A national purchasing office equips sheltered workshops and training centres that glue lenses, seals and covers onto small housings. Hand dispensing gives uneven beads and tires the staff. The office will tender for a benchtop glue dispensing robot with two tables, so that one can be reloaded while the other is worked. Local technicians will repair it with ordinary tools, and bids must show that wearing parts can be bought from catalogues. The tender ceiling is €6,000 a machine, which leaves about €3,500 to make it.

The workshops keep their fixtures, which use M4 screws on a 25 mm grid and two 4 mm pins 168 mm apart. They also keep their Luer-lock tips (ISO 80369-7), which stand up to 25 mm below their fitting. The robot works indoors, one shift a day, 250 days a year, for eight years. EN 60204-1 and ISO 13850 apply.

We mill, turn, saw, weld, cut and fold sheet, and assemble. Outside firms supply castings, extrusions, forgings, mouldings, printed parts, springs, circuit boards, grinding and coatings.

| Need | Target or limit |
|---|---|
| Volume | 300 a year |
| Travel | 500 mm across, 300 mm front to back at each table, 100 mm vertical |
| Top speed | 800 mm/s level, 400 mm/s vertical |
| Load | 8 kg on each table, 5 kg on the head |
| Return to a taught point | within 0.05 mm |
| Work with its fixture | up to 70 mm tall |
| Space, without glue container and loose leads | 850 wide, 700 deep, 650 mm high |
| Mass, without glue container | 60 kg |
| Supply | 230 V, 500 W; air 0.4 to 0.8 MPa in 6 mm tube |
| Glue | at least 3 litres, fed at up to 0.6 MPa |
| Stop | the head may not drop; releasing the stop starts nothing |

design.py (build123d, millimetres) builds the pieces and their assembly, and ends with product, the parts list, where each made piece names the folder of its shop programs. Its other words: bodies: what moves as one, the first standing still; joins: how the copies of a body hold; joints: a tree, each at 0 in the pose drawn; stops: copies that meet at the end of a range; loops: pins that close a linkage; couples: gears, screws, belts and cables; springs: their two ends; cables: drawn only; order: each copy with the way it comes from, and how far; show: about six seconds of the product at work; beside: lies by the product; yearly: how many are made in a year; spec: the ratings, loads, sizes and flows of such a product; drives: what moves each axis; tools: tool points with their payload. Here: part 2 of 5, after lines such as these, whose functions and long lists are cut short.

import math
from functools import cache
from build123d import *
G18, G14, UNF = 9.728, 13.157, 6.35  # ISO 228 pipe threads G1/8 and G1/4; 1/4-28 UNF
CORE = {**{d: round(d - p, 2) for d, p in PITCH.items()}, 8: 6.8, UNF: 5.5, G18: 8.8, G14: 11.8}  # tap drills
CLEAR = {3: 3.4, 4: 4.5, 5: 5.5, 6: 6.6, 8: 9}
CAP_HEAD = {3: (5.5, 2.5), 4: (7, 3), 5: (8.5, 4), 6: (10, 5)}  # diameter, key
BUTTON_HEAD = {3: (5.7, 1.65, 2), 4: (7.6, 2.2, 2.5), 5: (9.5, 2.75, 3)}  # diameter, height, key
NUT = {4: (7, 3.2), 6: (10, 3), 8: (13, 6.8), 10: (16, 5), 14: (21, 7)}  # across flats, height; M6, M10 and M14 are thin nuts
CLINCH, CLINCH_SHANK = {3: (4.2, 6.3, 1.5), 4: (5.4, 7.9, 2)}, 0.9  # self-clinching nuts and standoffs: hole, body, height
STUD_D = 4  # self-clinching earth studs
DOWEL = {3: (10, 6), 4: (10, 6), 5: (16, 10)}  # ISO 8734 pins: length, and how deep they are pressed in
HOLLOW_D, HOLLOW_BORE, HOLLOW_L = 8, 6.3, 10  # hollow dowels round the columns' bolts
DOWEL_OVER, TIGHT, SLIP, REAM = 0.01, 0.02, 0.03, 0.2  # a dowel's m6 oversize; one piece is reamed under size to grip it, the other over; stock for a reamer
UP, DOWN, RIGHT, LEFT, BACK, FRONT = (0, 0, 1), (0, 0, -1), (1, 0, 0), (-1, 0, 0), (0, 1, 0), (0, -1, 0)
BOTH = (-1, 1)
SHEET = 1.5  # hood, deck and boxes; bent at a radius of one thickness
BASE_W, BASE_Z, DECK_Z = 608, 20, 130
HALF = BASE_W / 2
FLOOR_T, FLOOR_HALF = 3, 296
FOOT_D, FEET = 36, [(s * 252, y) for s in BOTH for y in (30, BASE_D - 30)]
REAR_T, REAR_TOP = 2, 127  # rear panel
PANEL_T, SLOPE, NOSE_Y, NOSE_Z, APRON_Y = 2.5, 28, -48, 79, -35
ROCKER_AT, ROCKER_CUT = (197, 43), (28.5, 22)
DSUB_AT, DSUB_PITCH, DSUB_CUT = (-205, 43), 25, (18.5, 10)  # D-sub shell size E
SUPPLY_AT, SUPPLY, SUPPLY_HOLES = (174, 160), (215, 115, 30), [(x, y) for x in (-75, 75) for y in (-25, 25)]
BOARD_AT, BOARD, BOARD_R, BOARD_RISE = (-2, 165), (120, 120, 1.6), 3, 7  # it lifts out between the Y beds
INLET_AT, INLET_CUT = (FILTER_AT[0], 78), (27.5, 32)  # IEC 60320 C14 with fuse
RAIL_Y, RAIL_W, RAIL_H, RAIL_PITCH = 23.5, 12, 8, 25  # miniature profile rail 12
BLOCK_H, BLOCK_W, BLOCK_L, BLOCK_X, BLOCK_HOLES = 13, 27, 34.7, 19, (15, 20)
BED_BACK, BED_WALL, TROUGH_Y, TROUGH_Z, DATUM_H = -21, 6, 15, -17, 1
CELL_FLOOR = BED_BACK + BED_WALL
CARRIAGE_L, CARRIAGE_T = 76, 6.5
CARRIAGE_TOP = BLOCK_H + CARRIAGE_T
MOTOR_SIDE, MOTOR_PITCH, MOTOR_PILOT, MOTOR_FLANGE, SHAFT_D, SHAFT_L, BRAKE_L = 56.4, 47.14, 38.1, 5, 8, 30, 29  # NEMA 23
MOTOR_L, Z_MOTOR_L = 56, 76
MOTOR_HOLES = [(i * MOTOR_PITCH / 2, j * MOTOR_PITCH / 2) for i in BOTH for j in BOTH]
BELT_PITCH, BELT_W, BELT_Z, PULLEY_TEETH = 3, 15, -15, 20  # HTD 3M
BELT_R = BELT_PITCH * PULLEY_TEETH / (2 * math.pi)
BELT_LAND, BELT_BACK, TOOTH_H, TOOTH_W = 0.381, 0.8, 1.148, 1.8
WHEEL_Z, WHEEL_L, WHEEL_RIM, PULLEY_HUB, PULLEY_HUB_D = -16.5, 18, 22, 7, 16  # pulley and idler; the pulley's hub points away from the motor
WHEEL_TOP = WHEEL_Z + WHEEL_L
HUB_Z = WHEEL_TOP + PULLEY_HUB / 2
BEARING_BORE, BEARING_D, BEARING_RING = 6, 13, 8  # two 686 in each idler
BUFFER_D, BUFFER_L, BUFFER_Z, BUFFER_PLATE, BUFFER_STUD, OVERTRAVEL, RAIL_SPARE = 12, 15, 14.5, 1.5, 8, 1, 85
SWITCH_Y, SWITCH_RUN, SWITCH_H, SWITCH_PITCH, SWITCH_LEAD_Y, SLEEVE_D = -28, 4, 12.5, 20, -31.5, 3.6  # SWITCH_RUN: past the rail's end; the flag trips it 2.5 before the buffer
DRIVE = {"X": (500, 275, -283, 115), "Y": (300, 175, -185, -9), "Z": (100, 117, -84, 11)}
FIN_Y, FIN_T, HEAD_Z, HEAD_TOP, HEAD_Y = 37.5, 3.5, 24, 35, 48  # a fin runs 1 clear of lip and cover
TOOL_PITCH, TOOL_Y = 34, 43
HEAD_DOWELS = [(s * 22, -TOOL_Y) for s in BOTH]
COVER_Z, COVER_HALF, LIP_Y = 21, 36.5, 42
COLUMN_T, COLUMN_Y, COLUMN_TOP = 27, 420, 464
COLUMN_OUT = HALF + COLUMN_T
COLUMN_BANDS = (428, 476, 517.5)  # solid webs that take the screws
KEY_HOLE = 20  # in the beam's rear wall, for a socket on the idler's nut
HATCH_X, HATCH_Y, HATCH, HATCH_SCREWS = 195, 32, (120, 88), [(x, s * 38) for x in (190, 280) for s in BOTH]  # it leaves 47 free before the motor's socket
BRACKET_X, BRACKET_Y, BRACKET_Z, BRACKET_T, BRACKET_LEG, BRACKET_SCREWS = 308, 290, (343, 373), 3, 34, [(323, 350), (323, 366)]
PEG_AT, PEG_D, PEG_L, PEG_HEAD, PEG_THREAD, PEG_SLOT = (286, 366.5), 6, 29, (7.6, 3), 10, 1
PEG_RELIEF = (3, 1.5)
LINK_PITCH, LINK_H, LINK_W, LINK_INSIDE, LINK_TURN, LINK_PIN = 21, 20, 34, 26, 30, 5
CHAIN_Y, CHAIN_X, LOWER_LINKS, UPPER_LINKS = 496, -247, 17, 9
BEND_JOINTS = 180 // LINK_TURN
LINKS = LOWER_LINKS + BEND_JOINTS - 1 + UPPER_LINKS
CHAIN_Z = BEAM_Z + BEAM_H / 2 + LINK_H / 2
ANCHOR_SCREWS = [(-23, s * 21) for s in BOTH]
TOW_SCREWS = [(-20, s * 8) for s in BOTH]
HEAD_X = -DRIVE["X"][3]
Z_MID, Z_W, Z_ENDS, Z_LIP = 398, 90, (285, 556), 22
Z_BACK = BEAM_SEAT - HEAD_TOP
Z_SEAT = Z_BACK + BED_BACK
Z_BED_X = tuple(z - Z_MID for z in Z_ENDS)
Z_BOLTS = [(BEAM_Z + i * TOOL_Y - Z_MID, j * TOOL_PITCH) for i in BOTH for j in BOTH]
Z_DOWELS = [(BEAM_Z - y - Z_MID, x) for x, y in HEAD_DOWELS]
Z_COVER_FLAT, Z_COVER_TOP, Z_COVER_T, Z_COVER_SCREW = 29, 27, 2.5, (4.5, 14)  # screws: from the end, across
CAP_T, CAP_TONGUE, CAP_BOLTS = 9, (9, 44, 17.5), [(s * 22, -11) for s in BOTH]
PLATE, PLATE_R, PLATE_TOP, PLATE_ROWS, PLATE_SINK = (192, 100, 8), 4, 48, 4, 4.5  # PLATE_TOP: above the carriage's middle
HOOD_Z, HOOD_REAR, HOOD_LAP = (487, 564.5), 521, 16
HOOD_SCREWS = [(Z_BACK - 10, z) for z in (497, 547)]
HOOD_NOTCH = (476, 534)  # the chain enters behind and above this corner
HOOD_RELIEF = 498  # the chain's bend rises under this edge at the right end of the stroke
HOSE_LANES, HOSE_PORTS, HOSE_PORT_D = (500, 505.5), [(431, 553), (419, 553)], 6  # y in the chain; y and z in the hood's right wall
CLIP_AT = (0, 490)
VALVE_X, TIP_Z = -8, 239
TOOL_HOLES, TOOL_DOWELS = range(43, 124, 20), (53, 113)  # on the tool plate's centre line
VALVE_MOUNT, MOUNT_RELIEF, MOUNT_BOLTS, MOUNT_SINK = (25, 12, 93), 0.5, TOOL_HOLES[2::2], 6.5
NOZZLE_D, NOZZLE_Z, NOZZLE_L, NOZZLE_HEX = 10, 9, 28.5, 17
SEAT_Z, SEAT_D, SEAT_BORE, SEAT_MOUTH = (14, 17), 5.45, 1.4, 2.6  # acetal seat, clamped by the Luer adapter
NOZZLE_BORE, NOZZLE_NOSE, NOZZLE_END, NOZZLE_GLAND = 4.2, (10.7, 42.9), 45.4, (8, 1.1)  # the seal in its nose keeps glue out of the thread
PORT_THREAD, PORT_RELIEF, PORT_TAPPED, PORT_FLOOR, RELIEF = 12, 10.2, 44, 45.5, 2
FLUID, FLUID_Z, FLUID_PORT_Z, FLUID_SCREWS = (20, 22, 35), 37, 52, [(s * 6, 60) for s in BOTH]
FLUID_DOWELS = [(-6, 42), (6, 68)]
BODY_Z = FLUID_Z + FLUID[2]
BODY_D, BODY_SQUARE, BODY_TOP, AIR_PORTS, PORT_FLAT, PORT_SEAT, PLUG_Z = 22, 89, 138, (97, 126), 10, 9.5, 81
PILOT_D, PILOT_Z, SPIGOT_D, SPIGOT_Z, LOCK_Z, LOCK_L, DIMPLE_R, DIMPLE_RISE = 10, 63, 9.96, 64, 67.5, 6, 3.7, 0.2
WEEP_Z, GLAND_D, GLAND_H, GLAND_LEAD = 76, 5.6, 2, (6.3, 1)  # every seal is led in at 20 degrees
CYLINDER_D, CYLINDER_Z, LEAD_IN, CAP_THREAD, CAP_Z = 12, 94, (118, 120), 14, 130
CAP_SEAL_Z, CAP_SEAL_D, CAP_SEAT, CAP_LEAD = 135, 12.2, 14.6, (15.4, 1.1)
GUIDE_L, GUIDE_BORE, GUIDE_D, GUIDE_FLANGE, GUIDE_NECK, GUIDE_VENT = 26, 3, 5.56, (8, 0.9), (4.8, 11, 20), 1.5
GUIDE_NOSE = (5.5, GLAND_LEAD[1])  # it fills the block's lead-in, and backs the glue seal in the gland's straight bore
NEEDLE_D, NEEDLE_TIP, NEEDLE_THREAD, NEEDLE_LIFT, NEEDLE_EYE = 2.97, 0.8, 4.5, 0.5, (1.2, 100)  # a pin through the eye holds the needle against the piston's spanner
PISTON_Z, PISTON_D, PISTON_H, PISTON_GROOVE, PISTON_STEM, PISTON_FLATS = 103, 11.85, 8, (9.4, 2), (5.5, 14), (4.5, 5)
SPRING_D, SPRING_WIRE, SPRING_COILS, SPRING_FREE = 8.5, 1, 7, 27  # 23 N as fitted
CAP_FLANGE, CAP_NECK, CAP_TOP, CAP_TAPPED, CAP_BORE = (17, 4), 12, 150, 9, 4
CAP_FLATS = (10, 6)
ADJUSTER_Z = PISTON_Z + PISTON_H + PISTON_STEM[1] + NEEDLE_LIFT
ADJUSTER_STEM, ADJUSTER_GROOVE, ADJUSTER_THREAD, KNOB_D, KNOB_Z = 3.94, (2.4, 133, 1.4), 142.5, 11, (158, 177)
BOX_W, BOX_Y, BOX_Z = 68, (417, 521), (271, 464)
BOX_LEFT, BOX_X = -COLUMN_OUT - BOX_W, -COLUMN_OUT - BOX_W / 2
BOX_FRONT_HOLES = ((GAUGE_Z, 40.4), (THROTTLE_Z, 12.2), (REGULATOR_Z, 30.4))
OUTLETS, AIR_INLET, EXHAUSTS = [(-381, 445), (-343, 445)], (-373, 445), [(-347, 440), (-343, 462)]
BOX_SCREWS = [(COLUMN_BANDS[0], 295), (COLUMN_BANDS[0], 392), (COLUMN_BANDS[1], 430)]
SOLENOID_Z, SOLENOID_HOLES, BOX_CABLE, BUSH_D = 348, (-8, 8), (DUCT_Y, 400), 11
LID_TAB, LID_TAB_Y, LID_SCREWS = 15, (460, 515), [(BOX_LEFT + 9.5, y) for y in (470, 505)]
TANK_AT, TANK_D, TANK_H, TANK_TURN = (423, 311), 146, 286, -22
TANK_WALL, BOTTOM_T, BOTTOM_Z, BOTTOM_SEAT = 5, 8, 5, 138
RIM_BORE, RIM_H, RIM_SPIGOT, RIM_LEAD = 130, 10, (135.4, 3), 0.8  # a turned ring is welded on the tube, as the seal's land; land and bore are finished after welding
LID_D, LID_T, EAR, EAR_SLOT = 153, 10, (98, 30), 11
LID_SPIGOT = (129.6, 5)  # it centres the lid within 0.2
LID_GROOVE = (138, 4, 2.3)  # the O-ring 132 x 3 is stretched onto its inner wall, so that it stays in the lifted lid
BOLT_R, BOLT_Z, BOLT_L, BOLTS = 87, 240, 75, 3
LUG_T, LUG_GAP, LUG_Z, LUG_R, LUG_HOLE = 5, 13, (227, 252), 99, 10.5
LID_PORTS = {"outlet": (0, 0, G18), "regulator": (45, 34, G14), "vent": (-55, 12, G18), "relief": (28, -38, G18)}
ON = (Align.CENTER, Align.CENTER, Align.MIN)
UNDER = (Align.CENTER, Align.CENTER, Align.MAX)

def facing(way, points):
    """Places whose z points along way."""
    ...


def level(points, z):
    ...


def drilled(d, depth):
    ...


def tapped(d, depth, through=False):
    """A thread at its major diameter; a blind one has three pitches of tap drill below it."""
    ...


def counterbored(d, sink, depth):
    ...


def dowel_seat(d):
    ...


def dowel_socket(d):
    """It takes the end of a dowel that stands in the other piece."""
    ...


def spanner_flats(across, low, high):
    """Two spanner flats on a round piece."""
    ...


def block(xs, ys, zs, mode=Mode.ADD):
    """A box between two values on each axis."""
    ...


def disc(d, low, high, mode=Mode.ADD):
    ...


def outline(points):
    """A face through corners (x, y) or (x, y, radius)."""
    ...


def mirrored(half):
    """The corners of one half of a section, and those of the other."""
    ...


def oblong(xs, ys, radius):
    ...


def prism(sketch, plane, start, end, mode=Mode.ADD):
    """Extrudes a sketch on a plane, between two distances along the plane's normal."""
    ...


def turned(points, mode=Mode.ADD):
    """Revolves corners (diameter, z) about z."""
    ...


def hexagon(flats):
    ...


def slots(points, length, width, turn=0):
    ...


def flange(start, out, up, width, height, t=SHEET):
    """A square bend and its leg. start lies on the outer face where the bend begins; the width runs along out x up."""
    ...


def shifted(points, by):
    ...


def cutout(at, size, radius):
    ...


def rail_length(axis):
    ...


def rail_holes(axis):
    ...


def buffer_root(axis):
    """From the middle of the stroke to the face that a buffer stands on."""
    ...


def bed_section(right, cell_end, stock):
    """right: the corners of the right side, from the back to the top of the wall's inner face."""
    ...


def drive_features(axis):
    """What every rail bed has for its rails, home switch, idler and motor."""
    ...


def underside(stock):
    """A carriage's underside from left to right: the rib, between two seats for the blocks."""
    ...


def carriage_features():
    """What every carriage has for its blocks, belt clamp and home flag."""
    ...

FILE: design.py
@cache
def make_beam_hatch():
    with BuildPart() as part:
        prism(cutout((HALF - HATCH[0] / 2, 0), HATCH, 3), Plane.XY, 0, SHEET)
        prism(slots([(DRIVE["X"][1], y) for y in range(-24, 25, 8)], 40, 4), Plane.XY, 0, SHEET, Mode.SUBTRACT)
        with Locations(*level(HATCH_SCREWS, SHEET)):
            drilled(CLEAR[3], SHEET)
    return part.part


@cache
def make_pendant_bracket():
    """Its foot lies on the column's front; the leg at its far end carries the peg."""
    t, (low, top) = BRACKET_T, BRACKET_Z
    front, rear = BRACKET_Y + 2 * t, COLUMN_Y - 2 * t
    with BuildPart() as part:
        block((BRACKET_X, BRACKET_X + t), (front, rear), BRACKET_Z)
        flange((BRACKET_X, rear, top), BACK, RIGHT, top - low, COLUMN_OUT - BRACKET_X, t)
        flange((BRACKET_X + t, front, top), FRONT, LEFT, top - low, BRACKET_LEG, t)
        with Locations(*facing(FRONT, [(PEG_AT[0], BRACKET_Y, PEG_AT[1]), *((x, COLUMN_Y - t, z) for x, z in BRACKET_SCREWS)])):
            drilled(CLEAR[4], t)
    return part.part


@cache
def make_pendant_peg():
    (head_d, head_h), (neck, relief) = PEG_HEAD, PEG_RELIEF
    top = PEG_L + head_h
    with BuildPart() as part:
        turned([(0, -PEG_THREAD), (neck, -PEG_THREAD), (4, 0.5 - PEG_THREAD), (4, -relief), (neck, -relief), (neck, 0), (PEG_D, 0), (PEG_D, PEG_L - 2), (head_d, PEG_L), (head_d, top - 1), (head_d - 2, top), (0, top)])
        block((-head_d, head_d), (-PEG_SLOT / 2, PEG_SLOT / 2), (top - 1.5 * PEG_SLOT, top), Mode.SUBTRACT)  # for a screwdriver
    return part.part


# ================================================================ head
def carriage_section(stock=0):
    fin, top = FIN_Y + FIN_T, HEAD_TOP + stock
    return outline([*mirrored([(fin, BLOCK_H, 1), (fin, HEAD_Z), (HEAD_Y, HEAD_Z, 1), (HEAD_Y, top), (FIN_Y, top), (FIN_Y, CARRIAGE_TOP, 0.8)]), *underside(stock)])


@cache
def make_carriage():
    with BuildPart() as part:
        prism(carriage_section(), Plane.YZ, -CARRIAGE_L / 2, CARRIAGE_L / 2)
        carriage_features()
        with Locations((0, 0, HEAD_TOP)):
            with GridLocations(TOOL_PITCH, 2 * TOOL_Y, 3, 2):
                tapped(4, 7.6)
            with Locations(*HEAD_DOWELS):
                dowel_seat(4)
    return part.part


def z_housing_section(stock=0):
    return bed_section([(Z_W / 2, BED_BACK, 1), (Z_W / 2, Z_LIP, 2), (LIP_Y, Z_LIP)], LIP_Y - 1, stock)


@cache
def make_z_housing():
    """In the frame of the Z axis: x runs up, y to the left and z to the front."""
    with BuildPart() as part:
        prism(z_housing_section(), Plane.YZ, *Z_BED_X)
        drive_features("Z")
        with Locations(*level(Z_BOLTS, DATUM_H)):
            counterbored(4, DATUM_H - CELL_FLOOR, DATUM_H - BED_BACK)
        with Locations(*level(Z_DOWELS, 0)):
            drilled(4 + SLIP, -BED_BACK)
        for way, x in zip((LEFT, RIGHT), Z_BED_X):
            with Locations(*facing(way, [(x, y, z) for y, z in CAP_BOLTS])):
                tapped(4, 8.5)
        for side in BOTH:
            with Locations(*facing((0, side, 0), [(z - Z_MID, side * Z_W / 2, Z_SEAT - y) for y, z in HOOD_SCREWS])):
                tapped(3, Z_W / 2 - LIP_Y + 1, through=True)
    return part.part


Z_CROWN = [(COVER_HALF, Z_LIP + 1.5), (Z_COVER_FLAT, Z_COVER_TOP, 12)]


def z_cover_section():
    return outline(mirrored([(Z_COVER_FLAT - 0.5, Z_COVER_TOP - Z_COVER_T, 9), (COVER_HALF - 0.5, COVER_Z), (COVER_HALF, COVER_Z), *Z_CROWN]))


Z_COVER_SCREWS = [(x, s * Z_COVER_SCREW[1]) for x in (Z_BED_X[0] + Z_COVER_SCREW[0], Z_BED_X[1] - Z_COVER_SCREW[0]) for s in BOTH]


@cache
def make_z_cover():
    with BuildPart() as part:
        prism(z_cover_section(), Plane.YZ, Z_BED_X[0] + 0.2, Z_BED_X[1] - 0.2)
        with Locations(*level(Z_COVER_SCREWS, Z_COVER_TOP)):
            drilled(CLEAR[3], Z_COVER_T)
    return part.part


@cache
def make_z_cap():
    """Its face for the housing lies on x = 0; the tongue behind the cover takes the cover's screws and the buffer."""
    reach, width, deep = CAP_TONGUE
    face = Z_COVER_TOP - Z_COVER_T
    with BuildPart() as part:
        prism(outline(mirrored([(Z_W / 2, BED_BACK, 1), (Z_W / 2, Z_LIP + 0.5, 2), (COVER_HALF + 2, Z_LIP + 0.5, 8), Z_CROWN[1]])), Plane.YZ, 0, CAP_T)
        prism(oblong((-width / 2, width / 2), (face - deep, face), 2), Plane.YZ, -reach, 0)
        with Locations(*facing(RIGHT, [(CAP_T, y, z) for y, z in CAP_BOLTS])):
            counterbored(4, 4.5, CAP_T)
        with Locations(*[(-Z_COVER_SCREW[0], s * Z_COVER_SCREW[1], face) for s in BOTH]):
            tapped(3, 7)
        with Locations(*facing(LEFT, [(-reach, 0, BUFFER_Z)])):
            tapped(4, BUFFER_STUD + 1)
    return part.part


SLIDE_Z = Z_MID + DRIVE["Z"][3]
PLATE_HOLES = [(TOOL_PITCH * (1 - row), s * TOOL_Y) for row in range(PLATE_ROWS) for s in BOTH]  # the lowest row is spare


@cache
def make_tool_plate():
    length, width, t = PLATE
    with BuildPart() as part:
        prism(oblong((PLATE_TOP - length, PLATE_TOP), (-width / 2, width / 2), PLATE_R), Plane.XY, 0, t)
        with Locations(*level(PLATE_HOLES, t)):
            counterbored(4, PLATE_SINK, t)
        with Locations(*[(TIP_Z + z - SLIDE_Z, 0, t) for z in TOOL_HOLES]):
            tapped(4, t, through=True)
        with Locations(*[(TIP_Z + z - SLIDE_Z, 0, t) for z in TOOL_DOWELS]):
            drilled(4 + SLIP, t)
        with Locations(*facing(DOWN, level(HEAD_DOWELS, 0))):
            dowel_socket(4)
    return part.part


def chain_pins(turns):
    """The pins (x, z) and headings of the drag chain, for the angle at each pin."""
    pins, headings, heading = [(CHAIN_X, CHAIN_Z)], [], 0
    for turn in turns:
        heading += turn
        headings.append(heading)
        pins.append((pins[-1][0] + LINK_PITCH * math.cos(math.radians(heading)), pins[-1][1] + LINK_PITCH * math.sin(math.radians(heading))))
    return pins, headings


CHAIN_TURNS = [LINK_TURN * (LOWER_LINKS <= k < LOWER_LINKS + BEND_JOINTS) for k in range(LINKS)]
PINS, HEADINGS = chain_pins(CHAIN_TURNS)
HOOD_TOP_SCREWS = shifted(TOW_SCREWS, (PINS[-1][0] - HEAD_X, CHAIN_Y))


@cache
def make_motor_hood():
    """Covers the Z motor and tows the drag chain; open below, for air."""
    low, top = HOOD_Z
    half, front, rear = Z_W / 2 - SHEET, Z_BACK + 0.3, HOOD_REAR - 2 * SHEET
    with BuildPart() as part:
        block((-half, half), (front, rear), (top - SHEET, top))
        flange((-half, rear - 1, top), LEFT, DOWN, rear - 1 - front, top - low)
        flange((half, front, top), RIGHT, DOWN, HOOD_NOTCH[0] - front, top - low)
        flange((half - 1, rear, top), BACK, DOWN, 2 * half - 2, top - low)
        block((Z_W / 2, Z_W / 2 + SHEET), (HOOD_NOTCH[0], rear - 1), (HOOD_RELIEF, HOOD_NOTCH[1]))
        for side in BOTH:
            block((side * Z_W / 2, side * (Z_W / 2 + SHEET)), (Z_BACK - HOOD_LAP, front), (low, Z_ENDS[1]))
            with Locations(*facing((side, 0, 0), [(side * (Z_W / 2 + SHEET), y, z) for y, z in HOOD_SCREWS])):
                drilled(CLEAR[3], SHEET)
        with Locations(*facing(RIGHT, [(Z_W / 2 + SHEET, y, z) for y, z in HOSE_PORTS])):
            drilled(HOSE_PORT_D + 0.5, SHEET)
        with Locations(*level(HOOD_TOP_SCREWS, top)):
            drilled(CLEAR[3], SHEET)
        with Locations((*CLIP_AT, top)):
            drilled(CLINCH[3][0], SHEET)
    return part.part


# ================================================================ valve; z = 0 is the end of the nozzle's sleeve
@cache
def make_valve_mount():
    """The fluid block lies on y = 0, the tool plate on its back; it stands clear of the valve's body."""
    (width, t, length), left = VALVE_MOUNT, -FLUID[0] / 2
    with BuildPart() as part:
        block((left, left + width), (0, t), (FLUID_Z, FLUID_Z + length))
        block((left, left + width), (0, MOUNT_RELIEF), (BODY_Z - MOUNT_RELIEF, FLUID_Z + length), Mode.SUBTRACT)
        with Locations(*facing(FRONT, [(-VALVE_X, 0, z) for z in MOUNT_BOLTS])):
            counterbored(4, MOUNT_SINK, t)
        with Locations(*facing(FRONT, [(x, 0, z) for x, z in FLUID_SCREWS])):
            tapped(3, t, through=True)
        with Locations(*facing(FRONT, [(x, 0, z) for x, z in FLUID_DOWELS])):
            dowel_seat(3)
        with Locations(*facing(BACK, [(-VALVE_X, t, z) for z in TOOL_DOWELS])):
            dowel_seat(4)
    return part.part


@cache
def make_nozzle():
    (nose_d, nose_z), (gland_d, gland_h) = NOZZLE_NOSE, NOZZLE_GLAND
    with BuildPart() as part:
        prism(hexagon(NOZZLE_HEX), Plane.XY, NOZZLE_L, FLUID_Z)
        turned([(0, NOZZLE_Z), (NOZZLE_D, NOZZLE_Z), (NOZZLE_D, FLUID_Z), (PORT_RELIEF, FLUID_Z), (PORT_RELIEF, FLUID_Z + RELIEF), (PORT_THREAD, FLUID_Z + RELIEF), (PORT_THREAD, nose_z - 0.6),
                (nose_d, nose_z), (nose_d, NOZZLE_END - 0.3), (nose_d - 0.6, NOZZLE_END), (0, NOZZLE_END)])
        with Locations(*facing(DOWN, [(0, 0, NOZZLE_Z)])):
            drilled(UNF, SEAT_Z[0] + 0.5 - NOZZLE_Z)
            drilled(CORE[UNF], SEAT_Z[1] - NOZZLE_Z)
        with Locations((0, 0, NOZZLE_END)):
            drilled(gland_d, gland_h)
            drilled(NOZZLE_BORE, NOZZLE_END - SEAT_Z[1])
    return part.part


NEEDLE_SLOPE = math.tan(math.radians(30))
SEAT_THROAT = SEAT_Z[1] - (SEAT_MOUTH - SEAT_BORE) / 2 / NEEDLE_SLOPE


@cache
def make_valve_seat():
    """Its cone has the needle's 60 degrees."""
    low, high = SEAT_Z
    with BuildPart() as part:
        turned([(SEAT_BORE, low), (SEAT_D, low), (SEAT_D, high), (SEAT_MOUTH, high), (SEAT_BORE, SEAT_THROAT)])
    return part.part


PILOT_PROFILE = [(PILOT_D + 1, BODY_Z), (PILOT_D, BODY_Z - 0.5), (PILOT_D, PILOT_Z)]
GLAND_PROFILE = [(GLAND_LEAD[0], PILOT_Z), (GLAND_D, PILOT_Z - GLAND_LEAD[1]), (GLAND_D, PILOT_Z - GLAND_LEAD[1] - GLAND_H)]
GLAND_FLOOR = GLAND_PROFILE[-1][1]


@cache
def make_fluid_block():
    width, deep, height = FLUID
    with BuildPart() as part:
        block((-width / 2, width / 2), (-deep / 2, deep / 2), (FLUID_Z, BODY_Z))
        with Locations(*facing(DOWN, [(0, 0, FLUID_Z)])):
            drilled(PORT_THREAD, PORT_TAPPED - FLUID_Z)
            drilled(CORE[PORT_THREAD], PORT_FLOOR - FLUID_Z)
            drilled(NOZZLE_BORE, FLUID_PORT_Z - FLUID_Z + 5)
            drilled(3.2, height)
        turned([(0, BODY_Z), *PILOT_PROFILE, *GLAND_PROFILE, (0, GLAND_FLOOR)], Mode.SUBTRACT)
        with Locations(*facing(LEFT, [(-width / 2, 0, FLUID_PORT_Z)])):
            drilled(6, 5)
            drilled(CORE[6], 7)
            drilled(3.5, width / 2)
        with Locations(*facing(LEFT, [(-width / 2, 0, LOCK_Z)])):
            tapped(4, width, through=True)
        with Locations(*facing(FRONT, [(x, -deep / 2, z) for x, z in FLUID_SCREWS])):
            counterbored(3, 3.5, deep)
        with Locations(*facing(BACK, [(x, deep / 2, z) for x, z in FLUID_DOWELS])):
            dowel_socket(3)
    return part.part


GUIDE_TOP = PILOT_Z + GUIDE_L
CAP_PROFILE = [(CAP_LEAD[0], BODY_TOP), (CAP_SEAT, BODY_TOP - CAP_LEAD[1]), (CAP_SEAT, CAP_SEAL_Z), (CORE[CAP_THREAD], CAP_SEAL_Z), (CORE[CAP_THREAD], LEAD_IN[1]), (CYLINDER_D, LEAD_IN[0])]
GUIDE_PROFILE = [(GLAND_LEAD[0], SPIGOT_Z), (GLAND_D, SPIGOT_Z + GLAND_LEAD[1])]


@cache
def make_valve_body():
    with BuildPart() as part:
        block((-BODY_D / 2, BODY_D / 2), (-BODY_D / 2, BODY_D / 2), (BODY_Z, BODY_SQUARE))
        turned([(0, SPIGOT_Z), (SPIGOT_D - 1, SPIGOT_Z), (SPIGOT_D, SPIGOT_Z + 0.5), (SPIGOT_D, BODY_Z + 1), (BODY_D - 0.4, BODY_Z + 1), (BODY_D - 0.4, BODY_TOP - 2), (BODY_D - 4.4, BODY_TOP), (0, BODY_TOP)])
        turned([(0, BODY_TOP), *CAP_PROFILE, (CYLINDER_D, CYLINDER_Z), (0, CYLINDER_Z)], Mode.SUBTRACT)  # the piston's seal passes the upper port free
        turned([(0, SPIGOT_Z), *GUIDE_PROFILE, (GLAND_D, GUIDE_TOP + GLAND_H), (0, GUIDE_TOP + GLAND_H)], Mode.SUBTRACT)
        with Locations((0, 0, BODY_TOP)):
            drilled(CAP_THREAD, BODY_TOP - CAP_Z + 1)
            drilled(3.3, BODY_TOP - GUIDE_TOP)
        for side in BOTH:
            with Locations(*facing((side, 0, 0), [(side * DIMPLE_R, 0, LOCK_Z + DIMPLE_RISE)])):
                Cone(0, 2, 2, align=ON, mode=Mode.SUBTRACT)
        with Locations(*facing(RIGHT, [(BODY_D / 2, 0, z) for z in AIR_PORTS])):
            drilled(PORT_SEAT, BODY_D / 2 - PORT_FLAT)
            drilled(5, BODY_D / 2 - 4.5)
        with Locations(*facing(FRONT, [(0, -BODY_D / 2, PLUG_Z)])):  # grease port between the two needle seals
            drilled(5, 7.3)
            drilled(CORE[5], BODY_D / 2 - 1)
        with Locations(*facing(LEFT, [(-BODY_D / 2, 0, WEEP_Z)])):
            drilled(2, BODY_D / 2)
    return part.part


@cache
def make_needle_guide():
    """Its neck and cross hole lead grease in, and whatever passes a seal out to the weep hole."""
    (nose_d, nose_l), (flange_d, flange_h), (neck, low, high) = GUIDE_NOSE, GUIDE_FLANGE, GUIDE_NECK
    with BuildPart() as part:
        turned([(GUIDE_BORE, -nose_l), (nose_d, -nose_l), (nose_d, 0), (flange_d, 0), (flange_d, flange_h), (GUIDE_D, flange_h), (GUIDE_D, low), (neck, low), (neck, high), (GUIDE_D, high),
                (GUIDE_D, GUIDE_L - 0.3), (GUIDE_D - 0.6, GUIDE_L), (GUIDE_BORE, GUIDE_L)])
        with Locations(*facing(LEFT, [(-neck / 2, 0, WEEP_Z - PILOT_Z)])):
            drilled(GUIDE_VENT, neck)
    return part.part


NEEDLE_Z = SEAT_THROAT - (SEAT_BORE - NEEDLE_TIP) / 2 / NEEDLE_SLOPE
NEEDLE_CONE = NEEDLE_Z + (NEEDLE_D - NEEDLE_TIP) / 2 / NEEDLE_SLOPE


@cache
def make_needle():
    top = PISTON_Z + NEEDLE_THREAD
    with BuildPart() as part:
        turned([(0, NEEDLE_Z), (NEEDLE_TIP, NEEDLE_Z), (NEEDLE_D, NEEDLE_CONE), (NEEDLE_D, PISTON_Z), (1.9, PISTON_Z), (1.9, PISTON_Z + 1), (2.5, PISTON_Z + 1), (2.5, top - 0.3), (1.9, top), (0, top)])
        with Locations(*facing(LEFT, [(-NEEDLE_D / 2, 0, NEEDLE_EYE[1])])):
            drilled(NEEDLE_EYE[0], NEEDLE_D)
    return part.part


@cache
def make_piston():
    (groove_d, groove_w), (stem_d, stem_l) = PISTON_GROOVE, PISTON_STEM
    low, high, top = (PISTON_H - groove_w) / 2, (PISTON_H + groove_w) / 2, PISTON_H + stem_l
    with BuildPart() as part:
        turned([(0, 0), (PISTON_D - 0.8, 0), (PISTON_D, 0.4), (PISTON_D, low), (groove_d, low), (groove_d, high), (PISTON_D, high), (PISTON_D, PISTON_H), (stem_d, PISTON_H),
                (stem_d, top - 0.5), (stem_d - 1, top), (0, top)])
        spanner_flats(PISTON_FLATS[0], top - PISTON_FLATS[1], top)
        with Locations(*facing(DOWN, [(0, 0, 0)])):
            tapped(2.5, NEEDLE_THREAD + 0.8)
    return part.part


SPRING_FITTED = CAP_Z - PISTON_Z - PISTON_H


@cache
def make_valve_spring():
    with BuildPart() as part:
        disc(SPRING_D, 0, SPRING_FITTED)
        disc(SPRING_D - 2 * SPRING_WIRE, 0, SPRING_FITTED, Mode.SUBTRACT)
    return part.part


@cache
def make_valve_cap():
    flange_d, flange_h = CAP_FLANGE
    with BuildPart() as part:
        turned([(0, CAP_Z), (CAP_THREAD - 1.4, CAP_Z), (CAP_THREAD, CAP_Z + 0.7), (CAP_THREAD, CAP_SEAL_Z), (CAP_SEAL_D, CAP_SEAL_Z), (CAP_SEAL_D, CAP_SEAL_Z + RELIEF), (CAP_SEAT - 0.1, CAP_SEAL_Z + RELIEF),
                (CAP_SEAT - 0.1, BODY_TOP), (flange_d, BODY_TOP), (flange_d, BODY_TOP + flange_h), (CAP_NECK, BODY_TOP + flange_h), (CAP_NECK, CAP_TOP - 0.5), (CAP_NECK - 1, CAP_TOP), (0, CAP_TOP)])
        spanner_flats(CAP_FLATS[0], CAP_TOP - CAP_FLATS[1], CAP_TOP)
        with Locations((0, 0, CAP_TOP)):
            drilled(6, CAP_TAPPED)
            drilled(CORE[6], CAP_TAPPED + 2)
            drilled(CAP_BORE, CAP_TOP - CAP_Z)
        turned([(0, CAP_TOP - CAP_TAPPED - 2), (CORE[6], CAP_TOP - CAP_TAPPED - 2), (0, CAP_TOP - CAP_TAPPED - 3.5)], Mode.SUBTRACT)  # the drill's point leads the seal in
    return part.part


@cache
def make_stroke_adjuster():
    groove_d, groove_z, groove_w = ADJUSTER_GROOVE
    low, top = KNOB_Z
    with BuildPart() as part:
        turned([(0, ADJUSTER_Z), (ADJUSTER_STEM - 1, ADJUSTER_Z), (ADJUSTER_STEM, ADJUSTER_Z + 0.5), (ADJUSTER_STEM, groove_z), (groove_d, groove_z), (groove_d, groove_z + groove_w), (ADJUSTER_STEM, groove_z + groove_w),
                (ADJUSTER_STEM, ADJUSTER_THREAD), (6, ADJUSTER_THREAD + 1.03), (6, low), (KNOB_D - 2, low), (KNOB_D - 2, low + 7), (KNOB_D, low + 8), (KNOB_D, top - 1), (KNOB_D - 2, top), (0, top)])
    return part.part


# ================================================================ air box
BOX_TOP_HOLES = [(*p, 10.2) for p in OUTLETS]
BOX_BOTTOM_HOLES = [(*AIR_INLET, 14.2), *((*p, 10.2) for p in EXHAUSTS)]


@cache
def make_air_box():
    (front, rear), (low, top) = BOX_Y, BOX_Z
    right, deep = -COLUMN_OUT - 2 * SHEET, rear - front
    with BuildPart() as part:
        block((BOX_LEFT, right), (front, front + SHEET), (low + 2 * SHEET, top - 2 * SHEET))
        flange((right - 0.8, front, top - 2 * SHEET), UP, BACK, right - 0.8 - BOX_LEFT, deep)
        flange((BOX_LEFT, front, low + 2 * SHEET), DOWN, BACK, right - 0.8 - BOX_LEFT, deep)
        flange((right, front, low + 2 * SHEET + 0.8), RIGHT, BACK, top - low - 4 * SHEET - 1.6, deep)
        for z, d in BOX_FRONT_HOLES:
            with Locations(*facing(FRONT, [(BOX_X, front, z)])):
                drilled(d, SHEET)
        for way, z, holes in ((UP, top, BOX_TOP_HOLES), (DOWN, low, BOX_BOTTOM_HOLES)):
            for x, y, d in (*holes, *((*p, CLEAR[3]) for p in LID_SCREWS)):
                with Locations(*facing(way, [(x, y, z)])):
                    drilled(d, SHEET)
        for y, z, d in (*((*p, CLEAR[4]) for p in BOX_SCREWS), *((COLUMN_BANDS[1], SOLENOID_Z + z, CLEAR[3]) for z in SOLENOID_HOLES), (*BOX_CABLE, BUSH_D)):
            with Locations(*facing(RIGHT, [(-COLUMN_OUT, y, z)])):
                drilled(d, SHEET)
    return part.part


@cache
def make_air_box_lid():
    (front, rear), low, top = BOX_Y, BOX_Z[0] + SHEET, BOX_Z[1] - SHEET
    tab = LID_TAB_Y[1] - LID_TAB_Y[0]
    with BuildPart() as part:
        block((BOX_LEFT, BOX_LEFT + SHEET), (front + SHEET + 0.3, rear - 2 * SHEET), (low + 2 * SHEET, top - 2 * SHEET))
        flange((BOX_LEFT, LID_TAB_Y[0], top - 2 * SHEET), UP, RIGHT, tab, LID_TAB)
        flange((BOX_LEFT, LID_TAB_Y[1], low + 2 * SHEET), DOWN, RIGHT, tab, LID_TAB)
        flange((BOX_LEFT, rear - 2 * SHEET, top - 2 * SHEET), BACK, RIGHT, top - low - 4 * SHEET, BOX_W - SHEET - 0.3)
        for way, z in ((UP, top), (DOWN, low)):
            with Locations(*facing(way, level(LID_SCREWS, z))):
                drilled(CLINCH[3][0], SHEET)
    return part.part


# ================================================================ tank
@cache
def make_tank_shell():
    with BuildPart() as part:
        disc(TANK_D, 0, TANK_H - RIM_H)
        disc(TANK_D - 2 * TANK_WALL, 0, TANK_H, Mode.SUBTRACT)
        disc(BOTTOM_SEAT, 0, BOTTOM_Z + BOTTOM_T, Mode.SUBTRACT)
    return part.part


@cache
def make_tank_rim():
    """The seal lies on its top, 2.7 from the bore's lead-in and 4.5 from the outside."""
    spigot, deep = RIM_SPIGOT
    with BuildPart() as part:
        turned([(RIM_BORE, -deep), (spigot, -deep), (spigot, 0), (TANK_D, 0), (TANK_D, RIM_H), (RIM_BORE + 2 * RIM_LEAD, RIM_H), (RIM_BORE, RIM_H - RIM_LEAD)])
    return part.part


@cache
def make_tank_bottom():
    with BuildPart() as part:
        disc(BOTTOM_SEAT - 0.5, 0, BOTTOM_T)
    return part.part


@cache
def make_tank_lug():
    root = math.sqrt((TANK_D / 2) ** 2 - (LUG_GAP / 2) ** 2)
    with BuildPart() as part:
        prism(outline([(root, LUG_Z[0]), (LUG_R - 3, LUG_Z[0], 3), (LUG_R, LUG_Z[1], 3), (root, LUG_Z[1])]), Plane.XZ, -LUG_T / 2, LUG_T / 2)
        with Locations(*facing(FRONT, [(BOLT_R, -LUG_T / 2, BOLT_Z)])):
            drilled(LUG_HOLE, LUG_T)
    return part.part


BOLT_TURNS = [TANK_TURN + k * 360 / BOLTS for k in range(BOLTS)]

@cache
def make_tank_lid():
    (mean, width, deep), (spigot, drop) = LID_GROOVE, LID_SPIGOT
    with BuildPart() as part:
        with BuildSketch() as plan:
            Circle(LID_D / 2)
            with PolarLocations(0, BOLTS, TANK_TURN):
                add(oblong((0, EAR[0]), (-EAR[1] / 2, EAR[1] / 2), 4))
            roots = [Rot(0, 0, turn) * Pos(math.sqrt(LID_D ** 2 - EAR[1] ** 2) / 2, s * EAR[1] / 2) for turn in BOLT_TURNS for s in BOTH]
            fillet([plan.vertices().sort_by_distance(root.position)[0] for root in roots], 8)
            with PolarLocations(BOLT_R + 10, BOLTS, TANK_TURN):
                SlotCenterToCenter(20, EAR_SLOT, mode=Mode.SUBTRACT)
        extrude(amount=LID_T)
        turned([(0, 0), (spigot, 0), (spigot, 0.5 - drop), (spigot - 1, -drop), (0, -drop)])
        turned([(mean - width, 0), (mean + width, 0), (mean + width, deep), (mean - width, deep)], Mode.SUBTRACT)
        for x, y, d in LID_PORTS.values():
            with Locations((x, y, LID_T)):
                tapped(d, LID_T + drop, through=True)
    return part.part


# ================================================================ bought: fasteners and seals
def ring(bore, d, low, high):
    with BuildPart() as part:
        disc(d, low, high)
        disc(bore, low, high, Mode.SUBTRACT)
    return part.part


def shank(d, length):
    """Corners of a screw's shank, from its tip."""
    return [(0, -length), (0.77 * d, -length), (d, 0.12 * d - length)]


@cache
def make_cap_screw(d, length):
    head, key = CAP_HEAD[d]
    with BuildPart() as part:
        turned([*shank(d, length), (d, 0), (head, 0), (head, 0.9 * d), (head - 0.2 * d, d), (0, d)])
        prism(hexagon(key), Plane.XY, 0.45 * d, d, Mode.SUBTRACT)
    return part.part


@cache
def make_button_screw(d, length):
    head, height, key = BUTTON_HEAD[d]
    with BuildPart() as part:
        turned([*shank(d, length), (d, 0), (head, 0), (head, 0.6 * height, 0.5 * height), (0.5 * head, height), (0, height)])
        prism(hexagon(key), Plane.XY, 0.4 * height, height, Mode.SUBTRACT)
    return part.part


@cache
def make_sunk_screw(d, length):
    with BuildPart() as part:
        turned([*shank(d, length), (d, -0.62 * d), (2.24 * d, 0), (0, 0)])
        prism(hexagon(2.5), Plane.XY, -1.8, 0, Mode.SUBTRACT)
    return part.part


@cache
def make_set_screw():
    with BuildPart() as part:
        turned([*shank(4, 4), (4, 0), (0, 0)])
        prism(hexagon(2), Plane.XY, -1.5, 0, Mode.SUBTRACT)
    return part.part


@cache
def make_lock_screw():
    """A set screw with a 90 degree cone point."""
    with BuildPart() as part:
        turned([(0, -LOCK_L), (0.4, -LOCK_L), (4, 1.8 - LOCK_L), (4, 0), (0, 0)])
        prism(hexagon(2), Plane.XY, -2, 0, Mode.SUBTRACT)
    return part.part


@cache
def make_dowel(d):
    length = DOWEL[d][0]
    with BuildPart() as part:
        turned([(0, 0), (d - 0.3, 0), (d + DOWEL_OVER, 0.6), (d + DOWEL_OVER, length - 0.6), (d - 0.3, length), (0, length)])
    return part.part


@cache
def make_hollow_dowel():
    with BuildPart() as part:
        turned([(HOLLOW_BORE, 0), (HOLLOW_D - 0.5, 0), (HOLLOW_D + DOWEL_OVER, 0.8), (HOLLOW_D + DOWEL_OVER, HOLLOW_L - 0.8), (HOLLOW_D - 0.5, HOLLOW_L), (HOLLOW_BORE, HOLLOW_L)])
    return part.part


def hex_nut(d, flats, height):
    with BuildPart() as part:
        prism(hexagon(flats), Plane.XY, 0, height)
        disc(d, 0, height, Mode.SUBTRACT)
    return part.part


@cache
def make_nut(d):
    return hex_nut(d, *NUT[d])


@cache
def make_nyloc_nut():
    flats, height = NUT[4]
    with BuildPart() as part:
        add(hex_nut(4, flats, height))
        turned([(4, height), (6.6, height), (6.6, 4.4), (5.6, 5), (4, 5)])
    return part.part


@cache
def make_idler_nut():
    with BuildPart() as part:
        add(hex_nut(6, 10, 6))
        turned([(6, 0), (14.2, 0), (14.2, 1.1), (9.9, 2), (6, 2)])
    return part.part


@cache
def make_clinch_nut(d):
    hole, body, height = CLINCH[d]
    with BuildPart() as part:
        turned([(d, -CLINCH_SHANK), (hole, -CLINCH_SHANK), (hole, 0), (body, 0), (body, height), (d, height)])
    return part.part


@cache
def make_stud(length):
    with BuildPart() as part:
        turned([(0, 0), (STUD_D, 0), (STUD_D, length - 0.5), (STUD_D - 0.9, length), (0, length)])
    return part.part


@cache
def make_washer():
    return ring(10.5, 20, 0, 2)


@cache
def make_e_clip(groove, outside, t):
    with BuildPart() as part:
        add(ring(groove, outside, 0, t))
        block((0, outside), (-0.41 * groove, 0.41 * groove), (0, t), Mode.SUBTRACT)
    return part.part


@cache
def make_o_ring(bore, cord):
    with BuildPart() as part:
        Torus((bore + cord) / 2, cord / 2)
    return part.part


@cache
def make_standoff():
    return ring(3, CLINCH[3][0], 0, FLOOR_T + BOARD_RISE)


FOOT_PAD, FOOT_STUD = 7, 14


@cache
def make_foot():
    with BuildPart() as part:
        turned([(0, FOOT_PAD), (FOOT_D, FOOT_PAD), (FOOT_D, BASE_Z, 3), (8, BASE_Z), (8, BASE_Z + FOOT_STUD), (0, BASE_Z + FOOT_STUD)])
    return part.part


@cache
def make_foot_pad():
    with BuildPart() as part:
        turned([(0, 0), (FOOT_D - 3, 0, 2), (FOOT_D + 1, FOOT_PAD), (0, FOOT_PAD)])
    return part.part


# ================================================================ bought: guides and drives
def rail_section(play=0):
    out, waist = RAIL_W / 2 + play, RAIL_W / 2 - 1 + play
    return outline(mirrored([(out, -play), (out, 3.6), (waist, 4.6), (waist, 5.4), (out, 6.4), (out, RAIL_H + play)]))


RAIL_SINK = 4.5


@cache
def make_rail(axis):
    with BuildPart() as part:
        prism(rail_section(), Plane.YZ, -rail_length(axis) / 2, rail_length(axis) / 2)
        with Locations(*[(x, 0, RAIL_H) for x in rail_holes(axis)]):
            CounterBoreHole(3.5 / 2, 3, RAIL_SINK)
    return part.part


BLOCK_TAPS = [(i * BLOCK_HOLES[0] / 2, j * BLOCK_HOLES[1] / 2) for i in BOTH for j in BOTH]


@cache
def make_guide_block():
    with BuildPart() as part:
        block((-10.85, 10.85), (-BLOCK_W / 2, BLOCK_W / 2), (3, BLOCK_H))
        block((-BLOCK_L / 2, BLOCK_L / 2), (0.4 - BLOCK_W / 2, BLOCK_W / 2 - 0.4), (3, BLOCK_H - 0.5))
        prism(rail_section(0.05), Plane.YZ, -BLOCK_L, BLOCK_L, Mode.SUBTRACT)
        with Locations(*level(BLOCK_TAPS, BLOCK_H)):
            drilled(3, 3.5)
    return part.part


MOTOR_PLUG, BRAKE_MOTOR_PLUG, BRAKE_PLUG, BRAKE_D = (-33, 0, -49), (6, 36.5, -41), (6, 32, -82), 50


def motor_case(length):
    half = MOTOR_SIDE / 2
    with BuildPart() as part:
        prism(oblong((-half, half), (-half, half), 4), Plane.XY, -length, 0)
        disc(MOTOR_PILOT, 0, 1.6)
        disc(SHAFT_D + 0.1, 6 - length, 1.6, Mode.SUBTRACT)
        for x, y in MOTOR_HOLES:
            corner = [(v - math.copysign(4.8, v), 2 * v) for v in (x, y)]
            prism(oblong(*corner, 4.8), Plane.XY, -length, -MOTOR_FLANGE, Mode.SUBTRACT)
        with Locations(*MOTOR_HOLES):
            drilled(5.1, MOTOR_FLANGE)
    return part.part


@cache
def make_motor():
    x, _, z = MOTOR_PLUG
    with BuildPart() as part:
        add(motor_case(MOTOR_L))
        block((x, -MOTOR_SIDE / 2), (-8, 8), (z - 4, z + 4))
    return part.part


@cache
def make_brake_motor():
    with BuildPart() as part:
        add(motor_case(Z_MOTOR_L))
        disc(BRAKE_D, -Z_MOTOR_L - BRAKE_L, -Z_MOTOR_L)
        for (x, y, z), half in ((BRAKE_MOTOR_PLUG, 5), (BRAKE_PLUG, 3)):
            block((-x, x), (20, y + half), (z - half, z + half))
    return part.part


SHAFT_FLAT = 3.5  # from the axis


@cache
def make_motor_shaft(length):
    with BuildPart() as part:
        disc(SHAFT_D, 6 - length, SHAFT_L)
        block((SHAFT_FLAT, SHAFT_D), (-SHAFT_D, SHAFT_D), (SHAFT_L - 20, SHAFT_L), Mode.SUBTRACT)
    return part.part


def toothed_wheel(bore):
    """Twenty teeth between two flanges."""
    tip, low, high = 2 * (BELT_R - BELT_LAND), WHEEL_Z + 1, WHEEL_TOP - 1
    turned([(bore, WHEEL_Z), (WHEEL_RIM, WHEEL_Z), (WHEEL_RIM, low), (tip, low), (tip, high), (WHEEL_RIM, high), (WHEEL_RIM, WHEEL_TOP), (bore, WHEEL_TOP)])
    with Locations((0, 0, high)):
        with PolarLocations(tip / 2 - 0.25, PULLEY_TEETH, 180 / PULLEY_TEETH):
            drilled(2.1, high - low)


@cache
def make_pulley():
    with BuildPart() as part:
        toothed_wheel(SHAFT_D)
        add(ring(SHAFT_D, PULLEY_HUB_D, WHEEL_TOP, WHEEL_TOP + PULLEY_HUB))
        for way in (RIGHT, BACK):
            with Locations(*facing(way, [Vector(way) * PULLEY_HUB_D / 2 + (0, 0, HUB_Z)])):
                drilled(4, PULLEY_HUB_D / 2)
    return part.part


@cache
def make_idler():
    """The wheel, with its bearings' outer rings and shields."""
    with BuildPart() as part:
        toothed_wheel(BEARING_RING + 0.1)
        for z in (WHEEL_Z, WHEEL_TOP - 0.3):
            disc(BEARING_D - 1.5, z, z + 0.3, Mode.SUBTRACT)
    return part.part


@cache
def make_belt(axis):
    _, motor, idler, _ = DRIVE[axis]
    span, arc = motor - idler, math.pi * BELT_R

    def point(along, depth):
        side, along = (1, along) if along < span + arc else (-1, along - span - arc)
        turn, r = max(0, along - span) / BELT_R, BELT_R - BELT_LAND - depth
        return (motor + idler) / 2 + side * (span / 2 - min(along, span) - r * math.sin(turn)), side * r * math.cos(turn)

    tooth = ((-TOOTH_W / 2, 0), (-TOOTH_W / 5, TOOTH_H), (TOOTH_W / 5, TOOTH_H), (TOOTH_W / 2, 0))
    with BuildPart() as part:
        with BuildSketch(Plane.XY.offset(BELT_Z)):
            with Locations(((motor + idler) / 2, 0)):
                SlotCenterToCenter(span, 2 * (BELT_R + BELT_BACK))
            Polygon(*[point((k + 0.5) * BELT_PITCH + s, depth) for k in range(2 * span // BELT_PITCH + PULLEY_TEETH) for s, depth in tooth], align=None, mode=Mode.SUBTRACT)
        extrude(amount=BELT_W)
    return part.part


@cache
def make_inner_ring():
    """Both inner rings of an idler, with the spacer between them."""
    return ring(BEARING_BORE, BEARING_RING, WHEEL_Z, WHEEL_TOP)


@cache
def make_lead_sleeve():
    return ring(2.6, SLEEVE_D + 0.2, BED_BACK, 0)


@cache
def make_hose_grommet():
    hole = HOSE_PORT_D + 0.5
    with BuildPart() as part:
        turned([(4.4, -SHEET - 1.2), (9, -SHEET - 1.2), (9, -SHEET), (hole, -SHEET), (hole, 0), (9, 0), (9, 1.2), (4.4, 1.2)])
    return part.part


@cache
def make_cable_bush():
    with BuildPart() as part:
        turned([(8, -7), (BUSH_D - 0.6, -7), (BUSH_D + 0.04, -6), (BUSH_D + 0.04, 0), (13.5, 0), (13.5, 1.5), (8, 1.5)])
    return part.part


@cache
def make_blanking_plug():
    with BuildPart() as part:
        turned([(0, 0), (KEY_HOLE - 3, 0), (KEY_HOLE - 3, -8), (KEY_HOLE - 0.8, -8), (KEY_HOLE + 0.04, -6), (KEY_HOLE + 0.04, 0), (KEY_HOLE + 4, 0), (KEY_HOLE + 4, 1.2), (0, 1.2)])
    return part.part


@cache
def make_buffer_stud():
    with BuildPart() as part:
        turned([*shank(4, BUFFER_STUD), (4, 0), (BUFFER_D, 0), (BUFFER_D, BUFFER_PLATE), (0, BUFFER_PLATE)])
    return part.part


@cache
def make_buffer():
    with BuildPart() as part:
        turned([(0, BUFFER_PLATE), (BUFFER_D, BUFFER_PLATE), (BUFFER_D, BUFFER_L, 1), (0, BUFFER_L)])
    return part.part


POST_L = Z_BED_X[1] - CAP_TONGUE[0] - round(buffer_root("Z"))


@cache
def make_buffer_post():
    """It carries the upper Z buffer past the pulley."""
    with BuildPart() as part:
        prism(hexagon(7), Plane.XY, 0, POST_L)
        turned([*shank(4, BUFFER_STUD), (4, 0), (0, 0)])
        disc(4, POST_L - BUFFER_STUD - 2, POST_L, Mode.SUBTRACT)
    return part.part


SWITCH_EAR = 3


@cache
def make_home_switch():
    with BuildPart() as part:
        prism(outline(mirrored([(13, 0), (13, SWITCH_EAR), (7, SWITCH_EAR), (7, SWITCH_H), (2.5, SWITCH_H), (2.5, 6)])), Plane.YZ, -3.5, 3.5)
        with Locations(*[(0, s * SWITCH_PITCH / 2, SWITCH_EAR) for s in BOTH]):
            drilled(3.2, SWITCH_EAR)
    return part.part


# ================================================================ bought: drag chain; x runs along a link from its rear pin, z to the inside of the bend
LINK_R, LINK_WALL, LINK_GAP = LINK_H / 2, (LINK_W - LINK_INSIDE) / 2, 0.6


def cheeks(sketch, inner, outer, mode=Mode.ADD):
    """A sketch on both sides of the chain, between two distances from its middle."""
    for side in BOTH:
        prism(sketch, Plane.XZ, *sorted((side * inner, side * outer)), mode)


def circle(d, at=(0, 0)):
    with BuildSketch() as sketch:
        with Locations(at):
            Circle(d / 2)
    return sketch.sketch


def link_socket(reach):
    """The outer cheeks, with their bores at x = 0."""
    inner = LINK_W / 2 - LINK_WALL / 2 + 0.1
    cheeks(outline([(0, -LINK_R), (reach, -LINK_R), (reach, LINK_R), (0, LINK_R)]) + circle(LINK_H), inner, LINK_W / 2)
    cheeks(circle(LINK_PIN + 0.2), inner, LINK_W / 2, Mode.SUBTRACT)


def link_tongue(start, pin):
    """The inner cheeks, with their pins."""
    outer = LINK_W / 2 - LINK_WALL / 2 - 0.1
    cheeks(outline([(start, -LINK_R), (pin, -LINK_R), (pin, LINK_R), (start, LINK_R)]) + circle(16, (pin, 0)), LINK_INSIDE / 2, outer)
    cheeks(circle(LINK_PIN, (pin, 0)), outer, LINK_W / 2)


@cache
def make_chain_link():
    waist = (8.4, LINK_PITCH - LINK_R - LINK_GAP)
    with BuildPart() as part:
        link_socket(waist[1])
        link_tongue(waist[0], LINK_PITCH)
        for side in BOTH:
            block(waist, (side * LINK_INSIDE / 2, side * LINK_W / 2), (-LINK_R, LINK_R))
        for end, heights in ((LINK_PITCH, (-LINK_R, 2 - LINK_R)), (LINK_PITCH - 1, (LINK_R - 2, LINK_R))):
            block((waist[0], end), (-LINK_INSIDE / 2, LINK_INSIDE / 2), heights)
    return part.part


ANCHOR_EAR = 2.5


@cache
def make_chain_anchor():
    root = -LINK_R - LINK_GAP
    with BuildPart() as part:
        link_tongue(root, 0)
        cheeks(outline([(-31, -LINK_R), (root, -LINK_R), (root, LINK_R), (-14, LINK_R, 4), (-16, 2), (-31, 2, 2)]), LINK_INSIDE / 2, LINK_W / 2)
        block((root, 0), (-LINK_INSIDE / 2, LINK_INSIDE / 2), (-LINK_R, 2 - LINK_R))
        for x, y in ANCHOR_SCREWS:
            block((x - 6, x + 6), (math.copysign(LINK_W / 2, y), math.copysign(abs(y) + 4, y)), (-LINK_R, ANCHOR_EAR - LINK_R))
            with Locations((x, y, ANCHOR_EAR - LINK_R)):
                drilled(CLEAR[3], ANCHOR_EAR)
    return part.part


TOW_RISE, TOW_T = HOOD_Z[1] - SHEET - PINS[-1][1], 7


@cache
def make_chain_end():
    """It lies in the upper run, so its z points down."""
    with BuildPart() as part:
        link_socket(LINK_R)
        block((LINK_R - 1, 26), (-LINK_W / 2, LINK_W / 2), (-TOW_RISE, TOW_T - TOW_RISE))
        with Locations(*[(-x, y, TOW_T - TOW_RISE) for x, y in TOW_SCREWS]):
            drilled(3, TOW_T)
    return part.part


# ================================================================ bought: electrics
def tabs(points, z, length, width=6.3):
    """Push-on tabs that point down from z."""
    with Locations(*level(points, z)):
        Box(0.8, width, length, align=UNDER)


BUTTON_DEEP, STOP_DEEP, ROCKER_DEEP, INLET_DEEP, TAB_L = 30, 28, 17, 24, 8
ROCKER_TABS = [(x, s * 5.5) for x in (0, 10) for s in BOTH]
INLET_TABS = {"L": (7, 3), "N": (-7, 3), "PE": (0, 10)}


@cache
def make_button_body():
    with BuildPart() as part:
        turned([(0, -BUTTON_DEEP), (17, -BUTTON_DEEP), (17, -16), (19, -16), (19, 0), (22, 0), (22, 0.8), (18, 2), (14.7, 2), (14.7, -3), (0, -3)])
        tabs([(s * 2, 0) for s in BOTH], -BUTTON_DEEP, TAB_L - 1, 2.8)
    return part.part


@cache
def make_button():
    with BuildPart() as part:
        turned([(0, -3), (14.5, -3), (14.5, 2.3, 0.4), (0, 2.3)])
    return part.part


@cache
def make_button_nut():
    return hex_nut(19, 22, 3)


@cache
def make_stop_body():
    with BuildPart() as part:
        turned([(0, -STOP_DEEP), (15.4, -STOP_DEEP), (15.4, -10), (16, -10), (16, 0), (37, 0), (37, 2, 1), (24, 4), (22, 7), (14.2, 7), (14.2, 3), (0, 3)])
        tabs([(s * 2, 0) for s in BOTH], -STOP_DEEP, TAB_L - 2, 2.8)
    return part.part


@cache
def make_stop_head():
    with BuildPart() as part:
        turned([(0, 3), (14, 3), (14, 11), (29, 11, 1), (29, 21.5, 3), (14, 23.5), (0, 23.5)])
    return part.part


@cache
def make_stop_nut():
    return ring(16, 20, 0, 4)


def snap_case(cut, deep, panel):
    """The body of a snap-in part, with a barb on each side that catches behind the panel."""
    half = cut[0] / 2 - 0.15
    prism(cutout((0, 0), (2 * half, cut[1] - 0.3), 1.6), Plane.XY, -deep, 0)
    prism(outline(mirrored([(half, -panel - 6), (half + 0.65, -panel)])), Plane.XZ, -4, 4)


@cache
def make_rocker_housing():
    with BuildPart() as part:
        prism(cutout((0, 0), (31, 25), 1.5), Plane.XY, 0, 2.2)
        snap_case(ROCKER_CUT, ROCKER_DEEP, PANEL_T)
        block((-11.7, 11.7), (-9.2, 9.2), (-4, 2.2), Mode.SUBTRACT)
        tabs(ROCKER_TABS, -ROCKER_DEEP, TAB_L + 1)
    return part.part


@cache
def make_rocker():
    with BuildPart() as part:
        prism(outline([(-11.5, -4), (11.5, -4), (11.5, 2.6), (0, 3, 20), (-11.5, 6, 0.5)]), Plane.XZ, -9, 9)
    return part.part


@cache
def make_mains_inlet():
    with BuildPart() as part:
        prism(cutout((0, 0), (31, 36), 2), Plane.XY, 0, 3)
        snap_case(INLET_CUT, INLET_DEEP, REAR_T)
        prism(outline(mirrored([(12.2, -3), (12.2, 8), (7, 13)])), Plane.XY, -14, 3, Mode.SUBTRACT)
        block((-11, 11), (-14, -6.5), (2.4, 3), Mode.SUBTRACT)  # fuse drawer
        for x, y in ((-7, 3), (7, 3), (0, 7)):
            block((x - 1, x + 1), (y - 2, y + 2), (-14, 0))
        tabs(INLET_TABS.values(), -INLET_DEEP, TAB_L)
    return part.part


DSUB_EARS, POST_H, SOCKET_DEEP, PLUG_L = [(s * DSUB_PITCH / 2, 0) for s in BOTH], 4, 11, 36


@cache
def make_dsub_socket():
    """Its flange lies behind the panel, below z = 0."""
    with BuildPart() as part:
        prism(cutout((0, 0), (31, 12.5), 1), Plane.XY, -4, 0)
        prism(cutout((0, 0), (16.3, 8), 2.5), Plane.XY, -SOCKET_DEEP, 6)
        with Locations(*DSUB_EARS):
            drilled(3, 4)
    return part.part


@cache
def make_jack_post():
    with BuildPart() as part:
        prism(hexagon(4.8), Plane.XY, 0, POST_H)
        disc(3, -6, 0)
        disc(3, 0.5, POST_H, Mode.SUBTRACT)
    return part.part


@cache
def make_dsub_plug():
    """Its face lies on z = 0; the two thumb screws reach through it."""
    with BuildPart() as part:
        prism(outline(mirrored([(16.5, 0, 1), (16.5, 14, 2), (9.5, 16), (9.5, 22, 5), (5, 26)])), Plane.XZ, -7.5, 7.5)
        prism(outline(mirrored([(7.5, 2, 1), (7.5, 20, 5), (2, 23)])), Plane.XZ, -8.1, 8.1)  # raised grip panels
        turned([(0, 24), (11, 24), (8, PLUG_L), (0, PLUG_L)])
        for z in range(28, PLUG_L - 1, 3):  # ribs of the strain relief
            add(ring(7, 12, z, z + 1), mode=Mode.SUBTRACT)
        prism(cutout((0, 0), (17.6, 9.3), 3), Plane.XY, -3.5, 0)
        prism(cutout((0, 0), (16.5, 8.2), 2.5), Plane.XY, -3.5, 0, Mode.SUBTRACT)
        with Locations(*DSUB_EARS):
            disc(3, -3, 0)
            disc(5.6, 13, PLUG_L - 2)
    return part.part


FERRITE_D, FERRITE_L, LEAD_D = 18, 36, 5


@cache
def make_ferrite():
    half = FERRITE_L / 2
    with BuildPart() as part:
        end = [(FERRITE_D, half - 1, 1.5), (13, half - 1), (13, half), (10, half), (9, half + 3), (LEAD_D, half + 3)]
        turned([*((d, -z, *radius) for d, z, *radius in reversed(end)), *end])
    return part.part


SUPPLY_SHELF, SUPPLY_TERMINALS = 18, {"L": -38, "N": -28.5, "PE": -19, "-V": 0, "+V": 19}


@cache
def make_power_supply():
    length, width, height = SUPPLY
    with BuildPart() as part:
        Box(*SUPPLY, align=ON)
        block((-length / 2, 16 - length / 2), (2 - width / 2, width / 2 - 2), (SUPPLY_SHELF - 2, height), Mode.SUBTRACT)
        with Locations(*[(8 - length / 2, k * 9.5) for k in range(-4, 5)]):
            disc(7, SUPPLY_SHELF - 2, SUPPLY_SHELF)
        prism(slots([(50, y) for y in range(-24, 25, 8)], 45, 4), Plane.XY, height - 4, height, Mode.SUBTRACT)
        with Locations(*facing(DOWN, level(SUPPLY_HOLES, 0))):
            drilled(4, 4)
    return part.part


UNIT_EAR, PLUG_H = 3, 6


def ears(holes, width):
    """The foot plate of a boxed unit."""
    half = max(x for x, _ in holes) + 4.5
    block((-half, half), (-width / 2, width / 2), (0, UNIT_EAR))
    with Locations(*level(holes, UNIT_EAR)):
        drilled(CLEAR[4], UNIT_EAR)


DRIVER_ROW, DRIVER_SHELF = -29, 22
